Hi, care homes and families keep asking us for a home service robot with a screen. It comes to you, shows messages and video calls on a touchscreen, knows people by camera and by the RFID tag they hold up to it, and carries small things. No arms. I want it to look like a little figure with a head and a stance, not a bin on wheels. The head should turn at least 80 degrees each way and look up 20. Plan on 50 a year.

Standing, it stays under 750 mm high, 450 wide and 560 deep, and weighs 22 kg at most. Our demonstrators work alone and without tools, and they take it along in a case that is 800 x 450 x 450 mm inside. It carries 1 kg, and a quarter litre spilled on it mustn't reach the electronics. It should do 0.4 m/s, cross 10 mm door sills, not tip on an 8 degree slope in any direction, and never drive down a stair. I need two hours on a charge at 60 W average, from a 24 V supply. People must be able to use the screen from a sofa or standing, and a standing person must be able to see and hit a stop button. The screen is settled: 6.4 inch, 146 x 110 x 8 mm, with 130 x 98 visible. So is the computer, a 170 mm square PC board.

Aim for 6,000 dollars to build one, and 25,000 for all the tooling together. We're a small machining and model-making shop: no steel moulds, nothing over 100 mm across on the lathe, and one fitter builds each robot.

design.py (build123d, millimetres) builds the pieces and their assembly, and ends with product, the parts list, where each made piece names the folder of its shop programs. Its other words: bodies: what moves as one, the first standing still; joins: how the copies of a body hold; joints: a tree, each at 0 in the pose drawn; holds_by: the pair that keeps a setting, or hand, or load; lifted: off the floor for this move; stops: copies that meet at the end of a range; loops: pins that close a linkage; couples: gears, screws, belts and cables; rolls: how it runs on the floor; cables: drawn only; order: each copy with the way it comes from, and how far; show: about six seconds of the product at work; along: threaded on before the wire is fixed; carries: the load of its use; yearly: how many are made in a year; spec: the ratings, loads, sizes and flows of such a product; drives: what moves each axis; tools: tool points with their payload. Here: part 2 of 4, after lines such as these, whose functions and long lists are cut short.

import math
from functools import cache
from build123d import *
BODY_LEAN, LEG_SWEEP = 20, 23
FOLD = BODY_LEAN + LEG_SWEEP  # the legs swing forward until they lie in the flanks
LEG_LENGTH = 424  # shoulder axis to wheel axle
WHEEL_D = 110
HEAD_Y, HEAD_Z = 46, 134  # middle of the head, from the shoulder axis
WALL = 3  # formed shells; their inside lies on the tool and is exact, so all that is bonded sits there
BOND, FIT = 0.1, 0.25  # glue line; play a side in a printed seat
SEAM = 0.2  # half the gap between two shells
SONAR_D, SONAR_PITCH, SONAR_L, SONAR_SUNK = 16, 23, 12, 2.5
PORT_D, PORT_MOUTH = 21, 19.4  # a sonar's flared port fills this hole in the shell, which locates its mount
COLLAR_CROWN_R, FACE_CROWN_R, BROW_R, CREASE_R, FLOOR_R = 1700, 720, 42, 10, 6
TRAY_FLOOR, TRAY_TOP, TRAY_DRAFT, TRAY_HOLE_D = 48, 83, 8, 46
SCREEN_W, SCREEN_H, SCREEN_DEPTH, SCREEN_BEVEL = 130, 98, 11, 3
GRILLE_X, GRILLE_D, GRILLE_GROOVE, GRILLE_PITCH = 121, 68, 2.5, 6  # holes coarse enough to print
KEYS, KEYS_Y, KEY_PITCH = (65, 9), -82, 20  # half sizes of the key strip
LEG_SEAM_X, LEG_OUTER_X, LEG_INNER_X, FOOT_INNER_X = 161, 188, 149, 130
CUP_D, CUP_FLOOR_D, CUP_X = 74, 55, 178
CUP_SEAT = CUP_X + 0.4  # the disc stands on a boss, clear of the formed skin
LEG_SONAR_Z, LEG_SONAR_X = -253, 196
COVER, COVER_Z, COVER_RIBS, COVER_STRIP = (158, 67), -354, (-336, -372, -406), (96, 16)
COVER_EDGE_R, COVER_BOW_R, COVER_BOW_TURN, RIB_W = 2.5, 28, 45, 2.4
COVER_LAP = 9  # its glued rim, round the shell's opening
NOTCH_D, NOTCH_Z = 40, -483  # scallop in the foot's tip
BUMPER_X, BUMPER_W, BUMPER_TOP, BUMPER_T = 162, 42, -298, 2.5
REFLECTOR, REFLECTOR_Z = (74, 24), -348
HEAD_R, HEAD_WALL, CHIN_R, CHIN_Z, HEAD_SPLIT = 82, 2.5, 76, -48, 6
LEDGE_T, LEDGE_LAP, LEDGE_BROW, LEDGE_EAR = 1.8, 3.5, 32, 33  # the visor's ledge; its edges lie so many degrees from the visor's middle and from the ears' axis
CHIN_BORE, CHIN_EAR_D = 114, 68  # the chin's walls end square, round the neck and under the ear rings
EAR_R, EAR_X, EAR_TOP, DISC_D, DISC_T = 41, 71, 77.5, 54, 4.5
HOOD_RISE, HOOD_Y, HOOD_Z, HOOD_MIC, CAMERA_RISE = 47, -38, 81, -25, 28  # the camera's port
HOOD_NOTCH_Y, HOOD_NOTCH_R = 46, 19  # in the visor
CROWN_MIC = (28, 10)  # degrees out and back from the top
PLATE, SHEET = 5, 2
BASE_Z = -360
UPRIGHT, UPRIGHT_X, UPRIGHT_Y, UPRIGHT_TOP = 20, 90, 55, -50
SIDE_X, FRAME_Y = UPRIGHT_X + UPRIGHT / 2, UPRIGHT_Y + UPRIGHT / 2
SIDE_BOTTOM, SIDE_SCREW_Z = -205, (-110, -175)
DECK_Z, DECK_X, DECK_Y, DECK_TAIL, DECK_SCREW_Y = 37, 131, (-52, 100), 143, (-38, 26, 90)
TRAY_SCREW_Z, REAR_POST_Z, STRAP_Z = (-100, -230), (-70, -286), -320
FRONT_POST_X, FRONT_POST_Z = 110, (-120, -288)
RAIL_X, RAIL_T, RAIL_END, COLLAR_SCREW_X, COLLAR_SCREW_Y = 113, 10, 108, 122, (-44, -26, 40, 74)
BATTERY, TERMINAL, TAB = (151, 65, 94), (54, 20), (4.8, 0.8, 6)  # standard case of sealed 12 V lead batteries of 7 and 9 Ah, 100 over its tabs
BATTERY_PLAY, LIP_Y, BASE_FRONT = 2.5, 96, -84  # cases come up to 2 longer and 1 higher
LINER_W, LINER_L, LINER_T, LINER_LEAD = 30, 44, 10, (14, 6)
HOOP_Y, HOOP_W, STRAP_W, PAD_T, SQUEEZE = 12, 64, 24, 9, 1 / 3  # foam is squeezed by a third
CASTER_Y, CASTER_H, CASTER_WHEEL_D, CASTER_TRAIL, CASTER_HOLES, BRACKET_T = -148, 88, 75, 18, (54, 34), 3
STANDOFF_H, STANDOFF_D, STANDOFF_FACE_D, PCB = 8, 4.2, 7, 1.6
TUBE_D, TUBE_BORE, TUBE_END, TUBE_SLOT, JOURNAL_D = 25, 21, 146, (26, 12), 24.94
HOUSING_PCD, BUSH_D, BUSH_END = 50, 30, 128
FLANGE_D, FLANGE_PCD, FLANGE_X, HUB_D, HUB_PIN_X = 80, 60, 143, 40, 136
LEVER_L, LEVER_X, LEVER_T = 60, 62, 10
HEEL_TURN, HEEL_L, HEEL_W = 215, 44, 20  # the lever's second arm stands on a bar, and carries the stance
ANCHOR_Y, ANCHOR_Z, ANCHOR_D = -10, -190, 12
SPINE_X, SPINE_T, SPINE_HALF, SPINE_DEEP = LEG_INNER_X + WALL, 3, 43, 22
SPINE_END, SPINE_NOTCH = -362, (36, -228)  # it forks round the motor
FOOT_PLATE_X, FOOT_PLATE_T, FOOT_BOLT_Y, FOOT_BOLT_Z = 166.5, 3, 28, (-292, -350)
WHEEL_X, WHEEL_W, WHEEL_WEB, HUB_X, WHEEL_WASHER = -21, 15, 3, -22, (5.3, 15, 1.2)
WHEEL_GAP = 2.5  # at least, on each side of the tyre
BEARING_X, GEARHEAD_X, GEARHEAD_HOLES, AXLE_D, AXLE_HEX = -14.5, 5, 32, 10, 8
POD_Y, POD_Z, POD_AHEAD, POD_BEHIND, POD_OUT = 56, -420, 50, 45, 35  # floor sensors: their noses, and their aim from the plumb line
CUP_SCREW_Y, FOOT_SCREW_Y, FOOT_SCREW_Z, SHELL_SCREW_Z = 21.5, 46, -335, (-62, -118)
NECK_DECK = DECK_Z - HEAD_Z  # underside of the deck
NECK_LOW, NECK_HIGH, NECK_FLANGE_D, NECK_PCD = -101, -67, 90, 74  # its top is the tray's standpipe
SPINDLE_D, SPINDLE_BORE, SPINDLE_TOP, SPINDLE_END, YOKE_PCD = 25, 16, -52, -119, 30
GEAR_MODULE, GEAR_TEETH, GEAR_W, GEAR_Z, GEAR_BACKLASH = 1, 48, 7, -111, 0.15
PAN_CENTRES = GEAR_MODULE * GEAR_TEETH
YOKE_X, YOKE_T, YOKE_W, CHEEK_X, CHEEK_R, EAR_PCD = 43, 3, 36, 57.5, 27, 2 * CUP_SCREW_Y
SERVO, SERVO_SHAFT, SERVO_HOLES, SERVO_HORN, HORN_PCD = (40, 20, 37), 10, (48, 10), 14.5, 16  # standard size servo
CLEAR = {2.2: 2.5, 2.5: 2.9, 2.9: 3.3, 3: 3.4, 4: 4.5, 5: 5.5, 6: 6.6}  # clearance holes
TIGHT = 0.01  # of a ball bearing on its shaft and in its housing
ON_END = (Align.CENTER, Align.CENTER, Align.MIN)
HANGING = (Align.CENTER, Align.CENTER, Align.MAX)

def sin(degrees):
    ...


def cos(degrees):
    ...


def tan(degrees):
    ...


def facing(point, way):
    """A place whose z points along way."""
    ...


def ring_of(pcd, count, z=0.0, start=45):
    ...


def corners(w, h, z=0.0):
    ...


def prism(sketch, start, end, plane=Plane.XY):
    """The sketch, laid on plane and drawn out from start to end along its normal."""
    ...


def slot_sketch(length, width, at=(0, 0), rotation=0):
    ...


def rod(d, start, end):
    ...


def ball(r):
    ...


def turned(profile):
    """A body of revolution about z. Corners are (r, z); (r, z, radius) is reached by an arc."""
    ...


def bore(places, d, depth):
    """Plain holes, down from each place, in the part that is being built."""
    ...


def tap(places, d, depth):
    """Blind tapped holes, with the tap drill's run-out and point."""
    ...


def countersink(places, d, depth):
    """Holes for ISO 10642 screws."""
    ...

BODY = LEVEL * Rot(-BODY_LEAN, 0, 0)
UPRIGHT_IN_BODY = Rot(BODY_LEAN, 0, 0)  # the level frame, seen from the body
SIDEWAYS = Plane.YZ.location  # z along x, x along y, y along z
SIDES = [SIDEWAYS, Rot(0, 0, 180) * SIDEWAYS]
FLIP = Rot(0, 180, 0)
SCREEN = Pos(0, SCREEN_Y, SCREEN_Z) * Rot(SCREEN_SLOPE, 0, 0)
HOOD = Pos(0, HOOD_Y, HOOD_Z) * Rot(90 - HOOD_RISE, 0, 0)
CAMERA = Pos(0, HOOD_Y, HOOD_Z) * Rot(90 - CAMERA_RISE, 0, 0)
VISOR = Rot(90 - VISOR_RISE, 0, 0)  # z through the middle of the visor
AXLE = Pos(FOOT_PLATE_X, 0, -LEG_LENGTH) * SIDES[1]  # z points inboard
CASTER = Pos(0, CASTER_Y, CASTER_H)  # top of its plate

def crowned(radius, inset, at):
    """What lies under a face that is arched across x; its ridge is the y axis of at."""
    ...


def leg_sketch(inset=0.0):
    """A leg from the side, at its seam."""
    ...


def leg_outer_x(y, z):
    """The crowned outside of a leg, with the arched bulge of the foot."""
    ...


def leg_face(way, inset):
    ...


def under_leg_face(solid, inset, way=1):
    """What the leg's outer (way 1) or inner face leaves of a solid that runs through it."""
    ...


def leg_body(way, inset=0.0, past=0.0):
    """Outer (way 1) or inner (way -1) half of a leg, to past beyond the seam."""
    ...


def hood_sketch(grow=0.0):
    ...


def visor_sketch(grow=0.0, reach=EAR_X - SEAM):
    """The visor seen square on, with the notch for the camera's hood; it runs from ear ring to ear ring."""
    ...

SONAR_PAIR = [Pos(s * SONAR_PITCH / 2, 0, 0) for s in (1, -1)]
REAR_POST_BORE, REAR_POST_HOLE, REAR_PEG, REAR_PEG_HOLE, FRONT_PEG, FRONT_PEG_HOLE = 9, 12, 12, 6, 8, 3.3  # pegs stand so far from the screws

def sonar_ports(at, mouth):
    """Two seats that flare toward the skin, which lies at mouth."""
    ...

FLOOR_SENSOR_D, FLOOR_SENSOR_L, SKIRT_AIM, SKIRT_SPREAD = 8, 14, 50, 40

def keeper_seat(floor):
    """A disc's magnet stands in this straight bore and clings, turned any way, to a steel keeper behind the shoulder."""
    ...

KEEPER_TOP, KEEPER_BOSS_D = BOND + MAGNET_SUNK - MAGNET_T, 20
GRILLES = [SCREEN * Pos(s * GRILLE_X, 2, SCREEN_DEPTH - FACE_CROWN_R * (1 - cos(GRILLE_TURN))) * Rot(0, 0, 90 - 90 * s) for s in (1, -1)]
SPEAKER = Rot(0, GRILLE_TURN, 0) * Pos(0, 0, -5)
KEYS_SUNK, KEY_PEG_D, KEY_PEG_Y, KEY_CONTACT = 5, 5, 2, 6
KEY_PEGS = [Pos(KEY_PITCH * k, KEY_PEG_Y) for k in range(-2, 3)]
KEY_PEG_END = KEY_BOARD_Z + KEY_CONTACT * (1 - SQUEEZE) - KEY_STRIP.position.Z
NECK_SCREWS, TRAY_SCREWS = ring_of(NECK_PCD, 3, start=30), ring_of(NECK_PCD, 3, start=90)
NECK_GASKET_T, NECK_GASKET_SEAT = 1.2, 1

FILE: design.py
def make_speaker_grille():
    def face(inset):
        return crowned(FACE_CROWN_R, inset, GRILLES[0].inverse() * SCREEN * Pos(0, 0, SCREEN_DEPTH))
    holes = [(GRILLE_PITCH * (i + j / 2), GRILLE_PITCH * j * sin(60)) for i in range(-6, 7) for j in range(-5, 6)]
    with BuildSketch() as flange:  # cut back beside the collar's crease
        Circle(GRILLE_D / 2 + 5)
        split(bisect_by=Plane.YZ.offset(20), keep=Keep.BOTTOM)
        Circle(GRILLE_D / 2 + GRILLE_GROOVE - SEAM)
    with BuildPart() as grille:
        add(rod(GRILLE_D, -15, 15) & face(0))
        add(prism(flange.sketch, -15, 15) & face(WALL + BOND))
        add([face(WALL + 1.8), rod(GRILLE_D - 4, -15, 15) & face(1.6)], mode=Mode.SUBTRACT)
        add(SPEAKER * turned([(23, 3.9), (23, 0), (25 + FIT, 0), (25 + FIT, -3), (27, -3), (27, 3.9)]))  # speaker seat
        bore([Pos(x, y, 10) for x, y in holes if math.hypot(x, y) < 22], 1.5, 20)
        for x, y in holes:
            if 22 < math.hypot(x, y) < GRILLE_D / 2 - 2.5:  # blind outside the speaker's cone
                bore([SPEAKER * Pos(x, y, 8 - x * x / (2 * FACE_CROWN_R))], 1.5, 3.6)
    return grille.part


def make_key_strip():
    """Five touch keys on the collar's nose. Grooves part their plating all round; each key's plated peg passes the wall, and presses on its contact."""
    half, wide = KEYS
    middle, tip, along = wide + 2.5, 4.6, SIDEWAYS * Rot(0, 0, -90)
    bow = (half ** 2 + (middle - tip) ** 2) / (2 * (middle - tip))
    with BuildPart() as strip:
        with BuildSketch():
            with BuildLine():
                for s in (1, -1):
                    ThreePointArc((2.5 - half, 2.8 * s), (0, wide * s), (half - 2.5, 2.8 * s))
                    ThreePointArc(((half - 2.5) * s, 2.8), (half * s, 0), ((half - 2.5) * s, -2.8))
            make_face()
        extrude(amount=middle)
        add(along * turned([(0, -half), (tip, -half), (tip, half, -bow), (0, half)]), mode=Mode.INTERSECT)
        add(crowned(FACE_CROWN_R, -0.5, Pos(0, 0, KEYS_SUNK)), mode=Mode.SUBTRACT)
        add([p * rod(KEY_PEG_D - 3 * BOND, KEY_PEG_END, KEYS_SUNK + 1) for p in KEY_PEGS])
        for x in [(k - 1.5) * KEY_PITCH for k in range(4)]:
            r = middle - x * x / (2 * bow) - 0.6
            add(along * turned([(r, x - 0.5), (middle + 1, x - 0.5), (middle + 1, x + 0.5), (r, x + 0.5)]), mode=Mode.SUBTRACT)
            with Locations((x, 0, KEYS_SUNK + 1.3 - x * x / (2 * FACE_CROWN_R))):  # across the back
                Box(1, 2 * middle, KEYS_SUNK, align=HANGING, mode=Mode.SUBTRACT)
    return strip.part


# ================================================================ leg shells
LEG_SONAR = Pos(LEG_SONAR_X + SONAR_SUNK, 0, LEG_SONAR_Z) * SIDEWAYS
SUNK = 0.2  # screw heads under the skin
CUP_SCREWS = [Pos(CUP_X - SUNK, s * CUP_SCREW_Y, 0) * SIDEWAYS for s in (1, -1)]
FOOT_SCREWS = [facing((FOOT_INNER_X + SUNK, s * FOOT_SCREW_Y, FOOT_SCREW_Z), (-1, 0, 0)) for s in (1, -1)]
SHELL_SCREWS = [facing((LEG_INNER_X + SUNK, y, z), (-1, 0, 0)) for z in SHELL_SCREW_Z for y in (26, -26)]
WHEEL_WELL_D, WHEEL_WELL_X = WHEEL_D + 6, FOOT_PLATE_X - WHEEL_X + WHEEL_GAP


def cover_sketch(grow=0.0):
    return slot_sketch(COVER[0] + 2 * grow, COVER[1] + 2 * grow, (0, COVER_Z), 90)


def beam_sketch():
    """Lets a foot's floor sensors look out, ahead of the wheel and behind it."""
    return slot_sketch(WHEEL_WELL_D + 30, 24, (0, -LEG_LENGTH - 4))


def well_sketch():
    with BuildSketch() as well:
        add(beam_sketch())
        with Locations((0, -LEG_LENGTH)):
            Circle(WHEEL_WELL_D / 2)
    return well.sketch


def make_leg_outer():
    """With this shell off, one screw frees the wheel."""
    with BuildPart() as shell:
        add(leg_body(1, 0, -SEAM))
        add(leg_body(1, WALL, 2), mode=Mode.SUBTRACT)
        add(prism(cover_sketch(-COVER_LAP), 180, 210, Plane.YZ), mode=Mode.SUBTRACT)
        add(prism(well_sketch(), 150, WHEEL_WELL_X, Plane.YZ), mode=Mode.SUBTRACT)
        add(Pos(0, 0, NOTCH_Z) * SIDEWAYS * rod(NOTCH_D, 180, 210), mode=Mode.SUBTRACT)
        bore([LEG_SONAR * p * Pos(0, 0, 5) for p in SONAR_PAIR], PORT_D, 12)
        bore([SIDEWAYS * Pos(0, 0, CUP_X + 1)], KEEPER_BOSS_D + 2 * FIT, WALL + 2)  # locates the cup spacer
        countersink(CUP_SCREWS, 3, WALL + 1)
    return shell.part


def make_leg_inner():
    with BuildPart() as shell:
        add(leg_body(-1, 0, -SEAM))
        add(leg_body(-1, WALL, 2), mode=Mode.SUBTRACT)
        add(SIDEWAYS * rod(FLANGE_D + 2, 140, 160), mode=Mode.SUBTRACT)
        countersink(SHELL_SCREWS + FOOT_SCREWS, 3, WALL + 1)
    return shell.part


def make_foot_cover():
    def layer(sketch, proud):
        return under_leg_face(prism(sketch, 180, 212, Plane.YZ), -proud)

    def over(solid, proud):
        return max(solid.split(leg_face(1, -proud), Keep.ALL), key=lambda s: s.center().X)
    ribs = [(s * 18, z, s * 50) for s in (1, -1) for z in COVER_RIBS] + [(s * 9, z, s * 25) for s in (1, -1) for z in (-304, -417)]
    with BuildSketch() as bow:  # a rib that follows the lower end
        SlotArc(Edge.make_circle(COVER_BOW_R, Plane((0, COVER_Z - (COVER[0] - COVER[1]) / 2, 0)), 270 - COVER_BOW_TURN, 270 + COVER_BOW_TURN), RIB_W)
    blank = layer(cover_sketch(), 1.8)
    with BuildPart() as cover:
        add(over(blank.fillet(COVER_EDGE_R, blank.faces().sort_by(Axis.X)[-1].edges()), 2 * BOND))
        add(over(layer(bow.sketch, 2.6), 1))
        add(over(layer(cover_sketch(-COVER_LAP - 1.5 * BOND) - cover_sketch(-COVER_LAP - 2), 1), -1.5))  # a ridge locates it in the shell's opening
        add(over(layer(slot_sketch(*COVER_STRIP, (0, COVER_Z - 6), 90), 3), 1.4), mode=Mode.SUBTRACT)
        for y, z, turn in ribs:
            top = leg_outer_x(y, z) + 2.8
            add(prism(slot_sketch(13, RIB_W, (y, z), turn), top - 2, top, Plane.YZ))
    return cover.part


def bumper_band(sketch, inner, outer):
    """A band round the foot's edge, cut to an outline seen from the front."""
    band = prism(leg_sketch(-outer), 130, 195, Plane.YZ).cut(prism(leg_sketch(-inner), 129, 196, Plane.YZ))
    return band & prism(sketch, -100, 100, Plane.XZ)


def reflector_sketch(grow=0.0):
    with BuildSketch() as reflector:
        with Locations((BUMPER_X, REFLECTOR_Z)):
            RectangleRounded(REFLECTOR[1] + 2 * grow, REFLECTOR[0] + 2 * grow, 9 + grow)
    return reflector.sketch


def make_foot_bumper():
    """A grey shoe round the front, bottom and back of the foot."""
    with BuildSketch() as outline:
        with Locations((BUMPER_X, BUMPER_TOP - 110)):
            RectangleRounded(BUMPER_W, 220, 14)
    with BuildPart() as bumper:
        add(bumper_band(outline.sketch, BOND, BUMPER_T))
        add(bumper_band(reflector_sketch(BOND), BUMPER_T - 0.4, 5), mode=Mode.SUBTRACT)
        add([AXLE * rod(WHEEL_WELL_D + 4, -30, WHEEL_X + WHEEL_W + WHEEL_GAP), prism(beam_sketch(), LEG_SEAM_X - 3, 200, Plane.YZ)], mode=Mode.SUBTRACT)
    return bumper.part


def make_reflector():
    with BuildPart() as reflector:
        add(bumper_band(reflector_sketch(), BUMPER_T - 0.4 + BOND, BUMPER_T + 0.8))
        split(bisect_by=Plane.XZ)
    return reflector.part


REFLECTORS = [Location(), Pos(2 * BUMPER_X, 0, 0) * Rot(0, 0, 180)]


def make_cup_spacer():
    low, high = SPINE_X + SPINE_T, CUP_X - WALL - BOND
    with BuildPart() as spacer:
        add(prism(slot_sketch(2 * CUP_SCREW_Y + 9, 16), high - 2, high))
        with Locations((CUP_SCREW_Y, 0, low), (-CUP_SCREW_Y, 0, low)):
            Cylinder(4, high - low - 1, align=ON_END)
        add([rod(KEEPER_BOSS_D + 5, high - 2, high), rod(KEEPER_BOSS_D, high - 1, CUP_SEAT)])
        keeper_seat(CUP_SEAT)
        bore([Pos(s * CUP_SCREW_Y, 0, high) for s in (1, -1)], CLEAR[3], high - low)
    return spacer.part


def make_foot_bridge():
    """Bonded inside the outer shell, located by the ports of the leg's sonar: their sleeves, and two posts for the shell's screws."""
    low = SPINE_X + SPINE_T
    with BuildSketch() as arms:
        with BuildLine():
            Polyline((FOOT_SCREW_Y, FOOT_SCREW_Z), (FOOT_SCREW_Y - 6, -285), (18, LEG_SONAR_Z))
            offset(amount=4)
        make_face()
        mirror(about=Plane.YZ)
    with BuildPart() as blank:
        add([Plane.YZ.offset(190) * f for f in arms.faces()])
        extrude(amount=20, dir=(1, 0, 0))
        add([Pos(0, s * FOOT_SCREW_Y, FOOT_SCREW_Z) * SIDEWAYS * rod(11, low, 210) for s in (1, -1)])
        add(LEG_SONAR * prism(slot_sketch(SONAR_PITCH + PORT_D + 3, PORT_D + 3), -SONAR_SUNK - SONAR_L, 210 - LEG_SONAR_X - SONAR_SUNK))
    with BuildPart() as bridge:
        add(under_leg_face(blank.part.solid(), WALL + BOND))
        add([under_leg_face(LEG_SONAR * p * rod(PORT_D - 2 * SEAM, -8, 10), 0) for p in SONAR_PAIR])
        sonar_ports(LEG_SONAR, SONAR_SUNK)
        bore(FOOT_INSERTS, 4, 6)  # heat-set insert M3
        bore(FOOT_INSERTS, 3.3, 12)
    return bridge.part


FOOT_INSERTS = [p * Pos(0, 0, FOOT_INNER_X + SUNK - SPINE_X - SPINE_T) for p in FOOT_SCREWS]
FOOT_SPACER_PROFILE = [(CLEAR[3] / 2, 0), (5, 0), (5, SPINE_X - FOOT_INNER_X - WALL - BOND), (CLEAR[3] / 2, SPINE_X - FOOT_INNER_X - WALL - BOND)]


def make_foot_spacer():
    with BuildPart() as spacer:
        add(turned(FOOT_SPACER_PROFILE))
    return spacer.part


# ================================================================ head shells
EAR_SCREWS = ring_of(EAR_PCD, 4)
EAR_SEAT, DISC_X = EAR_X + 1.8, EAR_TOP - 2.2
PAD_X = EAR_X - HEAD_WALL
HOOD_PORT = HOOD * Pos(0, HOOD_MIC, 0)
CROWN_PORTS = [Rot(-CROWN_MIC[1], s * CROWN_MIC[0], 0) * Pos(0, 0, HEAD_R) for s in (1, -1)]
MIC_D, CAMERA_D = 6, 14


def above_chin(gap):
    """All that lies above the seam between helmet and chin."""
    with BuildSketch() as side:
        drop = 120 * tan(HEAD_SPLIT)
        Polygon((-120, gap - drop), (0, gap), (120, gap - drop), (120, 120), (-120, 120), align=None)
    return prism(side.sketch, -100, 100, Plane.YZ)


def head_ball(inset):
    return ball(HEAD_R - inset) & Solid.make_box(2 * (EAR_X - inset), 200, 200, Plane((inset - EAR_X, -100, -100)))


def visor_room(seat):
    """The visor's opening, down to seat; it runs out under both ear rings."""
    return (VISOR * prism(visor_sketch(SEAM, EAR_X + 1), 10, 100)).cut(seat)


def under_brow(above):
    """The face, up to so far above the visor's upper edge; this plane cuts the ball square."""
    return VISOR * Rot(-LEDGE_BROW, 0, 0) * Solid.make_box(200, 100, 100, Plane((-100, above - 100, 0)))


def make_helmet():
    hood = Solid.make_loft([HOOD * hood_sketch().face().outer_wire(), HOOD * Pos(0, 16, -44) * hood_sketch(11).face().outer_wire()], ruled=True)
    hood = hood.fillet(2.5, hood.faces().sort_by_distance(HOOD.position)[0].edges())
    with BuildPart() as window:
        add(under_brow(-LEDGE_LAP))
        add([side * turned([(0, 60), (60 * tan(LEDGE_EAR), 60), (100 * tan(LEDGE_EAR), 100), (0, 100)]) for side in SIDES], mode=Mode.SUBTRACT)
        bore([VISOR * Pos(0, HOOD_NOTCH_Y, 100)], 2 * (HOOD_NOTCH_R + LEDGE_LAP), 50)
    with BuildPart() as ledge:  # behind the visor's edge
        add(under_brow(LEDGE_LAP) & ball(HEAD_R - 1))
        add([window.part, ball(HEAD_R - HEAD_WALL - LEDGE_T)], mode=Mode.SUBTRACT)
        Box(2 * PAD_X, 200, 200, mode=Mode.INTERSECT)
    with BuildPart() as helmet:
        add([head_ball(0), hood])
        add(head_ball(HEAD_WALL), mode=Mode.SUBTRACT)
        add([ledge.part, CAMERA * rod(CAMERA_D + 4, -22, -5), *[p * rod(MIC_D + 4, -6, -1) for p in CROWN_PORTS]])
        add(above_chin(SEAM), mode=Mode.INTERSECT)
        add(visor_room(ball(HEAD_R - HEAD_WALL - BOND)), mode=Mode.SUBTRACT)
        add(CAMERA * turned([(0, -40), (CAMERA_D / 2 + FIT, -40), (CAMERA_D / 2 + FIT, -4), (6, -4), (11, 6), (0, 6)]), mode=Mode.SUBTRACT)
        for port in [HOOD_PORT, *CROWN_PORTS]:
            add(port * turned([(0, -12), (MIC_D / 2 + FIT, -12), (MIC_D / 2 + FIT, -2), (2.3, -2), (4 if port is HOOD_PORT else 2.5, 1), (0, 1)]), mode=Mode.SUBTRACT)
        ear_holes()
    return helmet.part


def ear_holes():
    bore([side * Pos(0, 0, EAR_X) for side in SIDES], 24, HEAD_WALL)
    bore([side * p * Pos(0, 0, EAR_X) for side in SIDES for p in EAR_SCREWS], CLEAR[2.9], HEAD_WALL)


def chin_body(inset):
    """Under the visor's lip the head steps in to a smaller ball, from which the ears stand out."""
    big, small = HEAD_R - inset, CHIN_R - inset
    lip, neck = 10.5 - inset / 2, 17.5 - inset / 2
    with BuildPart() as body:
        add(turned([(0, 0.5 + inset), (big, 0.5 + inset), (big * cos(lip), -big * sin(lip), big), (small * cos(neck), -small * sin(neck)), (0, -small, small)]).rotate(Axis.Z, 180))
        add(SIDEWAYS * rod(2 * (EAR_R - 0.5 - inset), 0, EAR_X))
        with Locations((EAR_X - inset, 0, 0)):
            Box(100, 200, 200, align=(Align.MIN, Align.CENTER, Align.CENTER), mode=Mode.SUBTRACT)
    return body.part


@cache
def make_chin_left():
    with BuildPart() as chin:
        add(chin_body(0))
        add(above_chin(-SEAM), mode=Mode.SUBTRACT)
        add(chin_body(HEAD_WALL), mode=Mode.SUBTRACT)
        add(visor_room(SIDEWAYS * rod(CHIN_EAR_D, -HEAD_R, HEAD_R)), mode=Mode.SUBTRACT)
        split(bisect_by=Plane.YZ.offset(SEAM))  # two halves close round the neck
        split(bisect_by=Plane.XY.offset(CHIN_Z))
        bore([Pos(0, 0, CHIN_Z + HEAD_WALL)], CHIN_BORE, 2 * HEAD_WALL)
        add(prism(slot_sketch(40, 32, (0, CHIN_Z), 90), 40, 90, Plane.XZ), mode=Mode.SUBTRACT)
        ear_holes()
    return chin.part


def make_chin_right():
    with BuildPart() as chin:
        add(make_chin_left())
        mirror(about=Plane.YZ, mode=Mode.REPLACE)
    return chin.part


def make_visor():
    with BuildPart() as visor:
        add(ball(HEAD_R))
        add(ball(HEAD_R - HEAD_WALL), mode=Mode.SUBTRACT)
        add(prism(visor_sketch(), 10, 100), mode=Mode.INTERSECT)
    return visor.part


def make_ear_ring():
    with BuildPart() as ring:
        seat = DISC_D / 2 + FIT
        add(turned([(0, EAR_X), (EAR_R, EAR_X), (EAR_R, EAR_X + 1), (seat + 3, EAR_TOP, -14), (seat, EAR_TOP), (seat, DISC_X), (0, DISC_X)]))
        keeper_seat(DISC_X)
        with Locations((0, -seat - 3, DISC_X - 1)):  # nail notch, underneath
            Box(12, 11, 6, align=ON_END, mode=Mode.SUBTRACT)
        bore([p * Pos(0, 0, DISC_X) for p in EAR_SCREWS], 6.4, DISC_X - EAR_SEAT)
        bore([p * Pos(0, 0, EAR_SEAT) for p in EAR_SCREWS], CLEAR[2.9], EAR_SEAT - EAR_X)
    return ring.part


# ================================================================ frame
def folded(path, thickness, radius, start, end, plane):
    """A strip bent along path (corners of its middle line, on plane), from start to end along the plane's normal."""
    with BuildSketch() as section:
        with BuildLine():
            FilletPolyline(*path, radius=radius + thickness / 2)
            offset(amount=thickness / 2, kind=Kind.INTERSECTION, side=Side.BOTH)
        make_face()
        for end_point, before in ((path[0], path[1]), (path[-1], path[-2])):  # square ends
            way = Vector(end_point) - Vector(before)
            with Locations(Location(end_point, math.degrees(math.atan2(way.Y, way.X)))):
                Rectangle(thickness, thickness + 1, align=(Align.MIN, Align.CENTER), mode=Mode.SUBTRACT)
    return prism(section.sketch, start, end, plane)


UPRIGHTS = corners(2 * UPRIGHT_X, 2 * UPRIGHT_Y, BASE_Z)
BASE_SCREWS = [p * Pos(0, 0, -PLATE) * FLIP for p in UPRIGHTS]
HOOP_SCREWS = [Pos(0, HOOP_Y) * p for p in corners(2 * 92, 44, BASE_Z)]
CASTER_SEAT = BODY.inverse() * CASTER * Pos(0, 0, 2.5)  # underside of the bracket, in the body frame
BRACKET_Y = round(CASTER_SEAT.position.Y)
BRACKET_SCREWS = [Pos(x, BRACKET_Y + y, BASE_Z) for x in (20, -20) for y in (64, -52)]
LIP_SCREWS = [Pos(x, LIP_Y, BASE_Z) for x in (20, -20)]  # their heads keep the batteries on the sloping base while the strap is off
BATTERY_FRONT = UPRIGHT - FRAME_Y + SHEET  # they sit well back, which steadies the robot on its caster
BATTERY_BACK = BATTERY_FRONT + 2 * BATTERY[1]
UPRIGHT_TAPS_Y = [facing((0, UPRIGHT / 2, z - BASE_Z), (0, 1, 0)) for z in (*TRAY_SCREW_Z, *REAR_POST_Z, STRAP_Z)]
UPRIGHT_PEG_HOLES = [facing((0, UPRIGHT / 2, z + s * REAR_PEG - BASE_Z), (0, 1, 0)) for z in REAR_POST_Z for s in (1, -1)]
UPRIGHT_TAPS_X = [facing((UPRIGHT / 2, 0, z - BASE_Z), (1, 0, 0)) for z in SIDE_SCREW_Z]
UPRIGHT_LIGHT_D, UPRIGHT_LIGHT_HOLES = 12, [facing((UPRIGHT / 2, 0, z - BASE_Z), (1, 0, 0)) for z in (-128, -144, -160, -192, -208, -252)]  # they save weight


def make_base_plate():
    with BuildPart() as base:
        with BuildSketch(Plane.XY.offset(BASE_Z - PLATE)) as outline:
            RectangleRounded(2 * SIDE_X, 2 * FRAME_Y, UPRIGHT / 2)
            Rectangle(124, BATTERY_BACK - 3, align=(Align.CENTER, Align.MIN))
            with Locations((0, BASE_FRONT)):
                Rectangle(68, LIP_Y + 8 - BASE_FRONT, align=(Align.CENTER, Align.MIN))
            fillet([v for v in outline.vertices() if abs(v.X) < 63], 6)
            with Locations((52, 4), (-52, 4)):
                RectangleRounded(30, 90, 8, mode=Mode.SUBTRACT)
            with Locations((0, -8)):
                RectangleRounded(34, 86, 8, mode=Mode.SUBTRACT)
        extrude(amount=PLATE)
        bore(UPRIGHTS, CLEAR[5], PLATE)
        bore(HOOP_SCREWS, 4, PLATE)
        bore(LIP_SCREWS, 5, PLATE)
        countersink([p * Pos(0, 0, -SUNK) for p in BRACKET_SCREWS], 5, PLATE)
    return base.part


def make_upright():
    with BuildPart() as upright:
        Box(UPRIGHT, UPRIGHT, UPRIGHT_TOP - BASE_Z, align=ON_END)
        tap([FLIP], 5, 13)
        bore(UPRIGHT_TAPS_Y, 4, UPRIGHT)
        bore(UPRIGHT_TAPS_X, 5, UPRIGHT)
        bore(UPRIGHT_PEG_HOLES, REAR_PEG_HOLE, UPRIGHT)
        bore(UPRIGHT_LIGHT_HOLES, UPRIGHT_LIGHT_D, UPRIGHT)
    return upright.part


def level_point(y, z):
    """A point of the level frame, as y and z of the body."""
    point = (UPRIGHT_IN_BODY * Pos(0, y, z)).position
    return point.Y, point.Z


SIDE_TAPS = ring_of(HOUSING_PCD, 4, PLATE, 45 + BODY_LEAN)
SIDE_EDGE_TAPS = [Pos(*level_point(y, DECK_Z), PLATE / 2) * Rot(0, 0, BODY_LEAN) * Rot(-90, 0, 0) for y in DECK_SCREW_Y]
SIDE_HOLES = [Pos(s * UPRIGHT_Y, z, PLATE) for s in (1, -1) for z in SIDE_SCREW_Z]
HEEL = Rot(0, 0, HEEL_TURN) * Pos(HEEL_L, 0)
ANCHOR_HOLES = [Pos(ANCHOR_Y, ANCHOR_Z, PLATE), Pos((HEEL * Pos(0, (HEEL_W + ANCHOR_D) / 2, PLATE)).position)]  # the actuator's bar, and the heel's
SIDE_PLATES = [SIDEWAYS * Pos(0, 0, SIDE_X), SIDEWAYS * Pos(0, 0, -SIDE_X - PLATE)]
HOUSING_PILOT = 36


def make_side_plate():
    with BuildPart() as side:
        with BuildSketch() as outline:
            front = (-FRAME_Y, DECK_Z / cos(BODY_LEAN) - FRAME_Y * tan(BODY_LEAN))
            Polygon((-FRAME_Y, SIDE_BOTTOM), (FRAME_Y, SIDE_BOTTOM), (FRAME_Y, -10), level_point(DECK_Y[1], DECK_Z - 12), level_point(DECK_Y[1], DECK_Z), front, align=None)
            fillet(outline.vertices(), 3)
            Circle(HOUSING_PILOT / 2 + 0.2, mode=Mode.SUBTRACT)
            for z in (-81, -141):
                with Locations((0, z)):
                    RectangleRounded(80, 50, 14, mode=Mode.SUBTRACT)
            with Locations((50, 29)):
                Circle(14, mode=Mode.SUBTRACT)
        extrude(amount=PLATE)
        bore(SIDE_HOLES, CLEAR[5], PLATE)
        bore(SIDE_TAPS, 4, PLATE)
        bore(ANCHOR_HOLES, ANCHOR_D, PLATE)
        tap(SIDE_EDGE_TAPS, 3, 8)
    return side.part


DECK = Pos(0, HEAD_Y, DECK_Z + PLATE)  # its top, on the pan axis
DECK_SCREWS = [Pos(s * (SIDE_X + PLATE / 2), y - HEAD_Y, 0) for s in (1, -1) for y in DECK_SCREW_Y]
CRADLE_SCREWS = [Pos(-PAN_CENTRES - 32, y, 0) for y in (21, -21)]
COLLAR_SCREWS = [Pos(s * COLLAR_SCREW_X, y - HEAD_Y, 0) for s in (1, -1) for y in COLLAR_SCREW_Y]
TRAY_FEET = [Pos(s * 34, DECK_TAIL - HEAD_Y - 9) for s in (1, -1)]
NECK_HOUSING_D = 45


def make_deck():
    """Carries the neck; the collar hangs under its wings, and the tray rests on its tail."""
    front, rear, wing = DECK_Y[0], DECK_Y[1], COLLAR_SCREW_Y[-1] + 9
    half = [(SIDE_X - 4, 0), (SIDE_X - 4, front), (DECK_X, front), (DECK_X, wing), (SIDE_X + 10, rear), (60, rear), (42, DECK_TAIL)]
    with BuildPart() as deck:
        with BuildSketch() as outline:
            Polygon(*[(x, y - HEAD_Y) for x, y in half], *[(-x, y - HEAD_Y) for x, y in half[::-1]], align=None)
            fillet(outline.vertices(), 6)
            Circle(NECK_HOUSING_D / 2 + 0.2, mode=Mode.SUBTRACT)
            with Locations((70, 4)):
                RectangleRounded(42, 70, 10, mode=Mode.SUBTRACT)
            with Locations((-70, 0)):
                RectangleRounded(42, 26, 10, mode=Mode.SUBTRACT)
            with Locations((0, 66)):
                RectangleRounded(56, 34, 10, mode=Mode.SUBTRACT)
        extrude(amount=-PLATE)
        bore(DECK_SCREWS, CLEAR[3], PLATE)
        bore(CRADLE_SCREWS, CLEAR[2.9], PLATE)
        bore(NECK_SCREWS + COLLAR_SCREWS, 4, PLATE)
        bore(TRAY_SCREWS, CLEAR[5], PLATE)  # room for their tips
    return deck.part


# Both board trays: z points away from the frame, y up the body.
FRONT_TRAY, REAR_TRAY = Pos(0, -FRAME_Y, 0) * Rot(90, 0, 0), Pos(0, FRAME_Y, 0) * Rot(0, 0, 180) * Rot(90, 0, 0)
TRAY_HOLES = [Pos(s * UPRIGHT_X, z, SHEET) for s in (1, -1) for z in TRAY_SCREW_Z]
POST_HOLES = [Pos(s * FRONT_POST_X, z, SHEET) for s in (1, -1) for z in FRONT_POST_Z]
ON_STANDOFFS = Pos(0, 0, STANDOFF_H)
COMPUTER, COMPUTER_HOLES = Pos(0, -192), [Pos(-78.7, 74.8), Pos(78.8, 52), Pos(-78.7, -80.1), Pos(78.8, -80.1)]  # Mini-ITX
DRIVE_BOARD, DRIVE_SIZE = Pos(-21, -200), (120, 76)

SENSOR_BOARD, SENSOR_SIZE = Pos(-29, -125), (104, 62)
DRIVE_HOLES, SENSOR_HOLES = corners(DRIVE_SIZE[0] - 10, DRIVE_SIZE[1] - 10), corners(SENSOR_SIZE[0] - 10, SENSOR_SIZE[1] - 10)
CONVERTER, CONVERTER_SIZE, AMPLIFIER, AMPLIFIER_SIZE = Pos(62, -200), (38, 74), Pos(54, -125), (44, 56)
CONVERTER_HOLES, AMPLIFIER_HOLES = corners(30, 66)[::3], corners(36, 48)[::3]
FRONT_STANDOFFS = [COMPUTER * p for p in COMPUTER_HOLES]
REAR_STANDOFFS = [at * p for at, holes in ((DRIVE_BOARD, DRIVE_HOLES), (SENSOR_BOARD, SENSOR_HOLES), (CONVERTER, CONVERTER_HOLES), (AMPLIFIER, AMPLIFIER_HOLES)) for p in holes]


def make_front_tray():
    with BuildPart() as tray:
        with BuildSketch() as outline:
            with Locations((0, -198)):
                Rectangle(2 * SIDE_X, 220)
            with Locations(*[(0, z) for z in FRONT_POST_Z]):
                Rectangle(2 * FRONT_POST_X + 12, 2 * FRONT_PEG + 10)
            fillet(outline.vertices(), 3)
            with Locations((0, -196)):
                RectangleRounded(132, 164, 12, mode=Mode.SUBTRACT)
        extrude(amount=SHEET)
        bore(TRAY_HOLES + POST_HOLES, CLEAR[4], SHEET)
        bore([p * Pos(0, s * FRONT_PEG) for p in POST_HOLES for s in (1, -1)], FRONT_PEG_HOLE, SHEET)
        bore([p * Pos(0, 0, SHEET) for p in FRONT_STANDOFFS], STANDOFF_D, SHEET)
    return tray.part


def make_rear_tray():
    with BuildPart() as tray:
        with BuildSketch():
            with Locations((0, -166)):
                RectangleRounded(2 * SIDE_X, 156, 4)
            for at, (width, height) in ((DRIVE_BOARD, DRIVE_SIZE), (SENSOR_BOARD, SENSOR_SIZE)):  # air passes behind the boards
                with Locations(at):
                    RectangleRounded(width - 28, height - 16, 8, mode=Mode.SUBTRACT)
        extrude(amount=SHEET)
        bore(TRAY_HOLES, CLEAR[4], SHEET)
        bore([p * Pos(0, 0, SHEET) for p in REAR_STANDOFFS], STANDOFF_D, SHEET)
    return tray.part


BATTERIES = [Pos(0, BATTERY_FRONT + k * BATTERY[1], BASE_Z) for k in (0.5, 1.5)]
PACK = Pos(0, BATTERY_FRONT + BATTERY[1], BASE_Z + BATTERY[2])  # the middle of their tops
HOOP_TOP, BATTERY_SIDE = PACK.position.Z + LINER_T + PAD_T * (1 - SQUEEZE), BATTERY[0] / 2 + BATTERY_PLAY
LINER = PACK * Pos(0, 0, LINER_T) * FLIP
# Both batteries are wired on the bench: booted tabs, a fuse in the link between the outer ones, and a plug on the inner ones. All of it passes 4 under the hoop.
TABS = [at * Pos(TERMINAL[0], s * TERMINAL[1], BATTERY[2]) for at in BATTERIES for s in (-1, 1)]
PACK_FUSE, PACK_PLUG = PACK * Pos(69, 18), PACK * Pos(32, 52)
STRAP_HOLES, STRAP_RISE = [Pos(s * UPRIGHT_X, STRAP_Z, SHEET) for s in (1, -1)], BATTERY_BACK + PAD_T * (1 - SQUEEZE) - FRAME_Y
BATTERY_STOP = Pos(0, UPRIGHT - 2 * FRAME_Y, 0) * REAR_TRAY


def hat(rise, start, end):
    """A strip that steps over the batteries, with a foot at each end."""
    x, low, high = BATTERY_SIDE + SHEET / 2, SHEET / 2, rise + SHEET / 2
    return folded([(-SIDE_X, low), (-x, low), (-x, high), (x, high), (x, low), (SIDE_X, low)], SHEET, SHEET, -end, -start, Plane.XZ)


def make_battery_hoop():
    """Guides both batteries, with play; they slide in from the rear, under the rear tray, with their leads on."""
    with BuildPart() as hoop:
        with Locations((0, HOOP_Y, BASE_Z)):
            add(hat(HOOP_TOP - BASE_Z, -HOOP_W / 2, HOOP_W / 2))
        bore([p * Pos(0, 0, SHEET) for p in HOOP_SCREWS], CLEAR[4], SHEET)
        with BuildSketch(Plane.YZ):
            with Locations((HOOP_Y, BASE_Z + BATTERY[2] / 2)):
                RectangleRounded(HOOP_W - 28, BATTERY[2] - 30, 8)
        extrude(amount=SIDE_X, both=True, mode=Mode.SUBTRACT)
    return hoop.part


def make_battery_stop():
    with BuildPart() as stop:
        with BuildSketch():
            with Locations((0, STRAP_Z)):
                RectangleRounded(2 * SIDE_X, STRAP_W, 4)
        extrude(amount=SHEET)
        bore(STRAP_HOLES, CLEAR[4], SHEET)
    return stop.part


def make_battery_strap():
    """Its foam pad presses both batteries against the stop."""
    with BuildPart() as strap:
        add(hat(STRAP_RISE, STRAP_Z - STRAP_W / 2, STRAP_Z + STRAP_W / 2))
        bore(STRAP_HOLES, CLEAR[4], SHEET)
    return strap.part


def make_battery_pad():
    with BuildPart() as pad:
        with BuildSketch():
            RectangleRounded(BATTERY[0] - 20, STRAP_W - 4, 3)
        extrude(amount=PAD_T)
    return pad.part


def make_hoop_liner():
    """A nylon skid that floats on its pad under the hoop, clear of the leads: it keeps the batteries down, whatever their height."""
    with BuildPart() as liner:
        with BuildSketch(Plane.YZ):
            flat, end, nose = LINER_L / 2, LINER_L / 2 + LINER_LEAD[0], LINER_T - LINER_LEAD[1]
            Polygon((-end, 0), (end, 0), (end, nose), (flat, LINER_T), (-flat, LINER_T), (-end, nose), align=None)
        extrude(amount=LINER_W / 2, both=True)
    return liner.part


def make_liner_pad():
    with BuildPart() as pad:
        with BuildSketch():
            RectangleRounded(LINER_W, LINER_L, 3)
        extrude(amount=PAD_T)
    return pad.part


CASTER_BOLTS = [CASTER_SEAT * p * Pos(0, 0, BRACKET_T) for p in corners(*CASTER_HOLES)]


def make_caster_bracket():
    """A wedge that keeps the caster's axis upright under the leaning body."""
    middle, top = (CASTER_SEAT * Pos(0, 0, BRACKET_T / 2)).position, BASE_Z - PLATE - BRACKET_T / 2
    front, knee = BRACKET_Y - 34, middle.Y + (top - middle.Z) / tan(BODY_LEAN)
    with BuildPart() as bracket:
        add(folded([(BASE_FRONT + 2, top), (front, top), (front, top - (knee - front) * tan(BODY_LEAN)), (knee, top), (BRACKET_Y + 76, top)], BRACKET_T, BRACKET_T, -35, 35, Plane.YZ))
        bore([p * Pos(0, 0, -PLATE) for p in BRACKET_SCREWS] + CASTER_BOLTS, CLEAR[5], BRACKET_T)
    return bracket.part


# ================================================================ shoulder (z of the turned pieces is x of the robot)
PIN_D, LEAD, END_PLAY = 6, 0.5, 0.35
PLATE_X = SIDE_X + PLATE
LEVER_SEAT_X = LEVER_X - LEVER_T  # the left journal runs on under the lever
TUBE_PROFILE = [(TUBE_BORE / 2, -TUBE_END), (JOURNAL_D / 2 - LEAD, -TUBE_END), (JOURNAL_D / 2, LEAD - TUBE_END), (JOURNAL_D / 2, -SIDE_X), (TUBE_D / 2, 2 - SIDE_X),
                (TUBE_D / 2, LEVER_SEAT_X - 2), (JOURNAL_D / 2, LEVER_SEAT_X), (JOURNAL_D / 2, TUBE_END - LEAD), (JOURNAL_D / 2 - LEAD, TUBE_END), (TUBE_BORE / 2, TUBE_END)]
HOUSING_PROFILE = [(BUSH_D / 2, SIDE_X), (HOUSING_PILOT / 2 - LEAD, SIDE_X), (HOUSING_PILOT / 2, SIDE_X + LEAD), (HOUSING_PILOT / 2, PLATE_X), (31, PLATE_X), (31, PLATE_X + 5),
                   (19, PLATE_X + 5), (19, BUSH_END - 2), (BUSH_D / 2 + LEAD, BUSH_END - 2), (BUSH_D / 2, BUSH_END - 2 - LEAD)]
BUSH_PROFILE = [(TUBE_D / 2 + LEAD, 106), (BUSH_D / 2 - LEAD, 106), (BUSH_D / 2 + 0.02, 107), (BUSH_D / 2 + 0.02, BUSH_END - 2), (18, BUSH_END - 2), (18, BUSH_END),
                (TUBE_D / 2, BUSH_END), (TUBE_D / 2, 106 + LEAD)]
FLANGE_PILOT, CABLE_BORE = 26, 20
FLANGE_PROFILE = [(TUBE_D / 2 + LEAD, BUSH_END + END_PLAY), (HUB_D / 2, BUSH_END + END_PLAY), (HUB_D / 2, FLANGE_X), (FLANGE_D / 2, FLANGE_X), (FLANGE_D / 2, SPINE_X),
                  (FLANGE_PILOT / 2, SPINE_X), (FLANGE_PILOT / 2, SPINE_X + 2), (FLANGE_PILOT / 2 - LEAD, SPINE_X + 2.5), (CABLE_BORE / 2, SPINE_X + 2.5),
                  (CABLE_BORE / 2, TUBE_END), (TUBE_D / 2, TUBE_END), (TUBE_D / 2, BUSH_END + END_PLAY + LEAD)]
FLANGE_BOLTS, FLANGE_DOWEL = ring_of(FLANGE_PCD, 4, SPINE_X), Pos(0, FLANGE_PCD / 2, SPINE_X)
FLANGE_CUP_TAPS = [Pos(s * CUP_SCREW_Y, 0, SPINE_X) for s in (1, -1)]
HOUSING_HOLES = ring_of(HOUSING_PCD, 4, PLATE_X + 5)
CROSS = Rot(-90, 0, 0)  # a cross hole, along the leg
HUB_HOLES = [Pos(0, 0, x) * CROSS * turn for x in (HUB_PIN_X, -HUB_PIN_X) for turn in (Location(), FLIP)]  # dog points enter them, and leave the bore free for plugs
LEVER_PINS = [Pos(0, 0, LEVER_X) * CROSS * turn for turn in (Location(), FLIP)]
DOG_D, DOG_L, DOG_HOLE, HUB_SCREW_L, LEVER_PIN_L = 5.5, 2, 5.6, 10, 10  # ISO 4028 M8
TUBE_WINDOW = Rot(90, 0, 0) * Rot(0, 0, 90)
LEVER_HUB_D, LEVER_BORE = 40, TUBE_D + 0.03
LEVER_PIN_HOLE = Rot(0, 0, FOLD) * CROSS
LEVER = Pos(LEVER_X, 0, 0) * SIDEWAYS  # body frame; it points to the rear in the stance
ACTUATOR_L = math.hypot(LEVER_L - ANCHOR_Y, ANCHOR_Z)
ACTUATOR = Pos(LEVER_X, ANCHOR_Y, ANCHOR_Z) * Rot(-math.degrees(math.atan2(LEVER_L - ANCHOR_Y, -ANCHOR_Z)), 0, 0)
EYE_W, FORK_W, FORK_DEEP, CLIP, PIN_CLIP = 18, 20, 16, (10, 20, 1.2), (5, 11, 0.7)  # DIN 6799: groove, outside, thickness
ANCHOR_CLIPS = [-PLATE_X - 0.5 - CLIP[2], LEVER_X - EYE_W / 2 - 0.3 - CLIP[2], LEVER_X + EYE_W / 2 + 0.3, PLATE_X + 0.5]
ANCHOR_R, ANCHOR_END = ANCHOR_D / 2 - 0.025, PLATE_X + 5
ANCHOR_PROFILE = [(0, -ANCHOR_END), (ANCHOR_R - LEAD, -ANCHOR_END), (ANCHOR_R, LEAD - ANCHOR_END), (ANCHOR_R, ANCHOR_END - LEAD), (ANCHOR_R - LEAD, ANCHOR_END), (0, ANCHOR_END)]
ANCHOR_GROOVES = [(CLIP[0], x - 0.05, CLIP[2] + 0.1) for x in ANCHOR_CLIPS]  # diameter, start, width


def make_cross_tube():
    with BuildPart() as tube:
        add(turned(TUBE_PROFILE))
        bore([p * Pos(0, 0, TUBE_D) for p in LEVER_PINS], PIN_D, TUBE_D)
        bore([p * Pos(0, 0, TUBE_D) for p in HUB_HOLES], DOG_HOLE, TUBE_D)
        add(TUBE_WINDOW * prism(slot_sketch(*TUBE_SLOT), 5, 15), mode=Mode.SUBTRACT)  # the legs' cables enter here
    return tube.part


def make_bush_housing():
    with BuildPart() as housing:
        add(turned(HOUSING_PROFILE))
        bore(HOUSING_HOLES, CLEAR[4], 5)
    return housing.part


def make_shoulder_bush():
    with BuildPart() as bush:
        add(turned(BUSH_PROFILE))
    return bush.part


def make_leg_flange():
    with BuildPart() as flange:
        add(turned(FLANGE_PROFILE))
        bore(FLANGE_BOLTS, 6, SPINE_X - FLANGE_X)
        bore(FLANGE_CUP_TAPS, 3, SPINE_X - FLANGE_X)
        bore([FLANGE_DOWEL], 5, SPINE_X - FLANGE_X)
        bore([p * Pos(0, 0, HUB_D / 2) for p in HUB_HOLES[:2]], 8, HUB_D / 2)
    return flange.part


def make_lever():
    with BuildPart() as lever:
        with BuildSketch() as outline:
            with BuildLine():
                hub, eye = LEVER_HUB_D / 2, 9
                slant = math.degrees(math.asin((hub - eye) / LEVER_L))
                a, b = (hub * sin(slant), hub * cos(slant)), (LEVER_L + eye * sin(slant), eye * cos(slant))
                ThreePointArc(a, (-hub, 0), (a[0], -a[1]))
                ThreePointArc(b, (LEVER_L + eye, 0), (b[0], -b[1]))
                Line(a, b)
                Line((a[0], -a[1]), (b[0], -b[1]))
            make_face()
            with Locations(HEEL * Pos(-HEEL_L / 2 + 4, 0)):
                RectangleRounded(HEEL_L + 8, HEEL_W, 3)
            fillet([v for v in outline.vertices() if v.X < 0 and abs(math.hypot(v.X, v.Y) - hub) < 0.1], 6)
        extrude(amount=LEVER_T / 2, both=True)
        bore([Pos(0, 0, LEVER_T / 2)], LEVER_BORE, LEVER_T)
        bore([Pos(LEVER_L, 0, LEVER_T / 2)], PIN_D, LEVER_T)  # the clevis pin is a sliding fit
        bore([LEVER_PIN_HOLE * Pos(0, 0, 30)], PIN_D, 60)
    return lever.part


def make_anchor_bar():
    with BuildPart() as bar:
        add(turned(ANCHOR_PROFILE))
        for d, start, width in ANCHOR_GROOVES:
            add(turned([(d / 2, start), (d, start), (d, start + width), (d / 2, start + width)]), mode=Mode.SUBTRACT)
    return bar.part


# ================================================================ leg spine and foot plate (z is x of the leg) and wheel drive (z inboard)
SPINE_FACE = SPINE_X + SPINE_T
BLOCK_D, BLOCK_SEAT = 34, (26 - TIGHT) / 2  # 26 K7 for two 6000 bearings
GEARHEAD_SCREWS = corners(GEARHEAD_HOLES, GEARHEAD_HOLES)
BLOCK_PROFILE = [(11.5, BEARING_X - 1.5), (BLOCK_D / 2 - LEAD, BEARING_X - 1.5), (BLOCK_D / 2, BEARING_X - 1), (BLOCK_D / 2, 0), (29, 0), (29, GEARHEAD_X),
                 (13 + LEAD, GEARHEAD_X), (BLOCK_SEAT, GEARHEAD_X - LEAD), (BLOCK_SEAT, BEARING_X), (11.5, BEARING_X)]
COLLAR_X, AXLE_END = BEARING_X + 16, GEARHEAD_X + 20
AXLE_R = (AXLE_D + TIGHT) / 2
AXLE_PROFILE = [(0, HUB_X + 0.3), (AXLE_R, HUB_X + 0.3), (AXLE_R, COLLAR_X), (6.9, COLLAR_X), (6.9, COLLAR_X + 2), (AXLE_R, COLLAR_X + 2), (AXLE_R, AXLE_END), (0, AXLE_END)]
AXLE_FLATS = [(HUB_X + 0.3, BEARING_X + 0.3), (GEARHEAD_X - 0.5, AXLE_END)]
CABLE_CLIP, LEG_PLUG, LEG_PLUG_SIZE = Pos(0, -136, SPINE_FACE), Pos(0, -185, SPINE_FACE), (17, 26, 11)
FOOT_BOLTS = [Pos(s * FOOT_BOLT_Y, z) for z in FOOT_BOLT_Z for s in (1, -1)]
PLATE_SPACER_PROFILE = [(CLEAR[5] / 2, SPINE_FACE), (6, SPINE_FACE), (6, FOOT_PLATE_X), (CLEAR[5] / 2, FOOT_PLATE_X)]
# Each foot has a floor sensor that looks 95 mm ahead of its wheel and 20 outside it, and one that looks 130 behind and 60 outside; the plate has holes for either hand.
PODS = [[Pos(s * POD_Y, POD_Z, FOOT_PLATE_X) * Rot(0, 0, s * turn) for s, turn in ((-hand, POD_AHEAD + LEG_SWEEP), (hand, POD_BEHIND - LEG_SWEEP))] for hand in (1, -1)]
POD_BEAM, POD_EAR, POD_SCREWS = Pos(0, 0, -6) * Rot(90 - POD_OUT, 0, 0), 5, [Pos(x, 9) for x in (10, -10)]
POD_TAPS = [at * p * Pos(0, 0, FOOT_PLATE_T) for pair in PODS for at in pair for p in POD_SCREWS]
SPINE_TAPS = [Pos(p.position.Y, p.position.Z, SPINE_FACE) for p in SHELL_SCREWS]


def hexagon(across_flats, start, end):
    with BuildSketch() as section:
        RegularPolygon(across_flats / 2, 6, major_radius=False)
    return prism(section.sketch, start, end)


def make_leg_spine():
    top, bottom, y, x = 20, -304, SPINE_HALF - SPINE_T / 2, SPINE_X + SPINE_T / 2
    flat = SPINE_HALF - 2 * SPINE_T - 1
    with BuildSketch() as web:
        with BuildLine():
            half = [(flat, top + 5), (flat, bottom - 8), (54, bottom - 16), (54, -346), (flat, SPINE_END)]
            Polyline(*[(-u, v) for u, v in half], *half[::-1])
            ThreePointArc((flat, top + 5), (0, 42), (-flat, top + 5))
        make_face()
    with BuildPart() as spine:
        add(prism(web.sketch, SPINE_X, SPINE_FACE))
        add(folded([(-y, SPINE_X + SPINE_DEEP), (-y, x), (y, x), (y, SPINE_X + SPINE_DEEP)], SPINE_T, SPINE_T, -top, -bottom, Plane.XZ))
        for z, length in ((-90, 76), (SPINE_END, 2 * (SPINE_NOTCH[1] - SPINE_END))):
            add(prism(slot_sketch(length, SPINE_NOTCH[0], (0, z), 90), SPINE_X, SPINE_FACE), mode=Mode.SUBTRACT)
        face = Pos(0, 0, SPINE_T)
        bore([Pos(0, 0, SPINE_FACE)], FLANGE_PILOT + 0.4, SPINE_T)
        bore([p * face for p in FLANGE_BOLTS], CLEAR[6], SPINE_T)
        bore([FLANGE_DOWEL * face], 5.3, SPINE_T)
        bore([p * face for p in FLANGE_CUP_TAPS] + [Pos(s * FOOT_SCREW_Y, FOOT_SCREW_Z, SPINE_FACE) for s in (1, -1)], CLEAR[3], SPINE_T)
        bore(SPINE_TAPS, 3, SPINE_T)
        bore([p * Pos(0, 0, SPINE_FACE) for p in FOOT_BOLTS], CLEAR[5], SPINE_T)
    return spine.part


def make_foot_plate():
    """Carries the wheel outboard, and its gear motor and floor sensors inboard."""
    half = [(36, FOOT_BOLT_Z[0] + 9), (36, FOOT_BOLT_Z[1] - 4), (69, POD_Z + 16), (69, POD_Z + 9), (22, -LEG_LENGTH - 31)]
    face = Pos(0, 0, FOOT_PLATE_X + FOOT_PLATE_T)
    with BuildPart() as plate:
        with BuildSketch(Plane.XY.offset(FOOT_PLATE_X)) as outline:
            Polygon(*half[::-1], *[(-u, v) for u, v in half], align=None)
            fillet(outline.vertices(), 4)
        extrude(amount=FOOT_PLATE_T)
        bore([face * p for p in FOOT_BOLTS], CLEAR[5], FOOT_PLATE_T)
        bore([face * Pos(0, -LEG_LENGTH)], BLOCK_D + 0.4, FOOT_PLATE_T)
        bore([face * Pos(0, -LEG_LENGTH) * p for p in GEARHEAD_SCREWS], CLEAR[4], FOOT_PLATE_T)
        bore(POD_TAPS, 3, FOOT_PLATE_T)
    return plate.part


def make_plate_spacer():
    with BuildPart() as spacer:
        add(turned(PLATE_SPACER_PROFILE))
    return spacer.part


def make_sensor_pod():
    with BuildPart() as pod:
        add(prism(slot_sketch(27, 7, (0, POD_SCREWS[0].position.Y)), -POD_EAR, 0))
        with Locations((0, 7)):
            Box(6, 10, 7, align=HANGING)
        add(POD_BEAM * rod(FLOOR_SENSOR_D + 3.6, -FLOOR_SENSOR_L, 0))
        bore([POD_BEAM * Pos(0, 0, 2)], FLOOR_SENSOR_D + 3 * BOND, FLOOR_SENSOR_L + 4)
        bore(POD_SCREWS, CLEAR[3], POD_EAR)
    return pod.part


def make_bearing_block():
    with BuildPart() as block:
        add(turned(BLOCK_PROFILE))
        bore([p * Pos(0, 0, GEARHEAD_X) for p in GEARHEAD_SCREWS], CLEAR[4], GEARHEAD_X)
    return block.part


def make_axle():
    with BuildPart() as axle:
        add(turned(AXLE_PROFILE))
        for start, end in AXLE_FLATS:
            add(rod(AXLE_D + 1, start, end).cut(hexagon(AXLE_HEX - 0.06, start, end)), mode=Mode.SUBTRACT)
        tap([Pos(0, 0, HUB_X + 0.3) * FLIP], 5, 11)
    return axle.part


# ================================================================ neck (from the middle of the head)
DECK_TOP, TRAY_SEAT = NECK_DECK + PLATE, TRAY_FLOOR - NECK_GASKET_SEAT - HEAD_Z
NECK_SEAT = (37 - TIGHT) / 2  # 37 K7 for two 6805 bearings
NECK_PROFILE = [(17, NECK_LOW - 1.5), (NECK_HOUSING_D / 2 - LEAD, NECK_LOW - 1.5), (NECK_HOUSING_D / 2, NECK_LOW - 1), (NECK_HOUSING_D / 2, DECK_TOP), (NECK_FLANGE_D / 2 - 1, DECK_TOP),
                (NECK_FLANGE_D / 2 - 1, TRAY_SEAT), (NECK_HOUSING_D / 2, TRAY_SEAT), (NECK_HOUSING_D / 2, NECK_HIGH),
                (NECK_SEAT + LEAD, NECK_HIGH), (NECK_SEAT, NECK_HIGH - LEAD), (NECK_SEAT, NECK_LOW), (17, NECK_LOW)]
SPACER_LOW, SPACER_HIGH, SPACER_R = NECK_LOW + 7, NECK_HIGH - 7, 16.5  # both spacers are faced to one length, as a pair
NECK_SPACER_PROFILE = [(SPACER_R, SPACER_LOW), (18.4, SPACER_LOW), (18.4, SPACER_HIGH), (SPACER_R, SPACER_HIGH)]
SLEEVE_BORE_R, SLEEVE_FACE_R, SLEEVE_R, SLEEVE_NOSE = SPINDLE_D / 2 + 0.1, 14.2, SPACER_R - 0.4, 4  # its faces touch the inner rings only
SPINDLE_SPACER_PROFILE = [(SLEEVE_BORE_R + LEAD, SPACER_LOW), (SLEEVE_FACE_R, SPACER_LOW), (SLEEVE_R, SPACER_LOW + SLEEVE_NOSE), (SLEEVE_R, SPACER_HIGH - SLEEVE_NOSE),
                          (SLEEVE_FACE_R, SPACER_HIGH), (SLEEVE_BORE_R + LEAD, SPACER_HIGH), (SLEEVE_BORE_R, SPACER_HIGH - LEAD), (SLEEVE_BORE_R, SPACER_LOW + LEAD)]
SPINDLE_R = (SPINDLE_D + TIGHT) / 2
SPINDLE_PROFILE = [(SPINDLE_BORE / 2, SPINDLE_END - 2), (SPINDLE_BORE / 2 + 1, SPINDLE_END - 3), (SPINDLE_R - LEAD, SPINDLE_END - 3), (SPINDLE_R, SPINDLE_END - 3 + LEAD), (SPINDLE_R, NECK_HIGH),
                   (14.2, NECK_HIGH), (14.2, NECK_HIGH + 2), (19.5, NECK_HIGH + 2), (19.5, SPINDLE_TOP), (SPINDLE_BORE / 2 + 1, SPINDLE_TOP), (SPINDLE_BORE / 2, SPINDLE_TOP - 1)]
GEAR_TIP_R, GEAR_HUB_R = GEAR_MODULE * (GEAR_TEETH + 2) / 2, 21
PAN_GEAR_PROFILE = [(SPINDLE_D / 2 + 0.03, SPINDLE_END), (GEAR_HUB_R, SPINDLE_END), (GEAR_HUB_R, GEAR_Z), (GEAR_TIP_R, GEAR_Z), (GEAR_TIP_R, GEAR_Z + GEAR_W), (14.2, GEAR_Z + GEAR_W),
                    (14.2, NECK_LOW), (SPINDLE_D / 2 + 0.03, NECK_LOW)]
PINION_PROFILE = [(3, 0), (GEAR_TIP_R, 0), (GEAR_TIP_R, GEAR_W), (3, GEAR_W)]
SET_SCREW = Pos(0, 0, SPINDLE_END + 4) * Rot(-90, 0, 0)  # z points to the rear
SET_SEAT, SET_FLAT_W = SPINDLE_D / 2 - 1, 6
YOKE_SCREWS = ring_of(YOKE_PCD, 4)
HORN_SCREWS = ring_of(HORN_PCD, 4, start=0)
PINION = Pos(-PAN_CENTRES, 0, GEAR_Z)
# A servo's own frame: z along its shaft, z = 0 under its ears, its case toward -x.
PAN_SERVO, TILT_SERVO = PINION * Pos(0, 0, -SERVO_HORN), Pos(YOKE_X, 0, 0) * SIDEWAYS * Rot(0, 0, 90)
SERVO_SCREWS = [Pos(SERVO_SHAFT - SERVO[0] / 2, 0) * p for p in corners(*SERVO_HOLES)]
YOKE_FLOOR = SPINDLE_TOP + 2
IDLER = SIDES[1] * Pos(0, 0, YOKE_X)
IDLER_BEARING_X, CLINCH_D = CHEEK_X + 2, 8.7
IDLER_PROFILE = [(3.1, 0), (7, 0), (7, 3), (4.5, 5.5), (4.5, IDLER_BEARING_X - YOKE_X), (3.1, IDLER_BEARING_X - YOKE_X)]
MATRIX_R, MATRIX_Z, MATRIX_TURN = 66, (-3, 33), 50


def tooth_sketch():
    """The outline of a 20 degree involute wheel, with a gap on +x."""
    pitch_r = GEAR_MODULE * GEAR_TEETH / 2
    base_r, root_r = pitch_r * cos(20), pitch_r - 1.25 * GEAR_MODULE

    def flank(r, tooth, side):
        pressure = math.acos(base_r / r)
        half = (math.pi * GEAR_MODULE / 2 - GEAR_BACKLASH) / 2 / pitch_r + tan(20) - math.radians(20) - math.tan(pressure) + pressure
        turn = 360 * (tooth + 0.5) / GEAR_TEETH + side * math.degrees(half)
        return r * cos(turn), r * sin(turn)
    with BuildSketch() as wheel:
        with BuildLine():
            for k in range(GEAR_TEETH):
                for side in (-1, 1):
                    ThreePointArc(*[flank(r, k, side) for r in (root_r, pitch_r, GEAR_TIP_R)])
                Line(flank(GEAR_TIP_R, k, -1), flank(GEAR_TIP_R, k, 1))
                Line(flank(root_r, k, 1), flank(root_r, k + 1, -1))
        make_face()
    return wheel.sketch


def make_neck_housing():
    with BuildPart() as housing:
        add(turned(NECK_PROFILE))
        countersink([p * Pos(0, 0, TRAY_SEAT) for p in NECK_SCREWS], 4, PLATE + 1)
        bore([p * Pos(0, 0, TRAY_SEAT) for p in TRAY_SCREWS], 4, PLATE)
    return housing.part
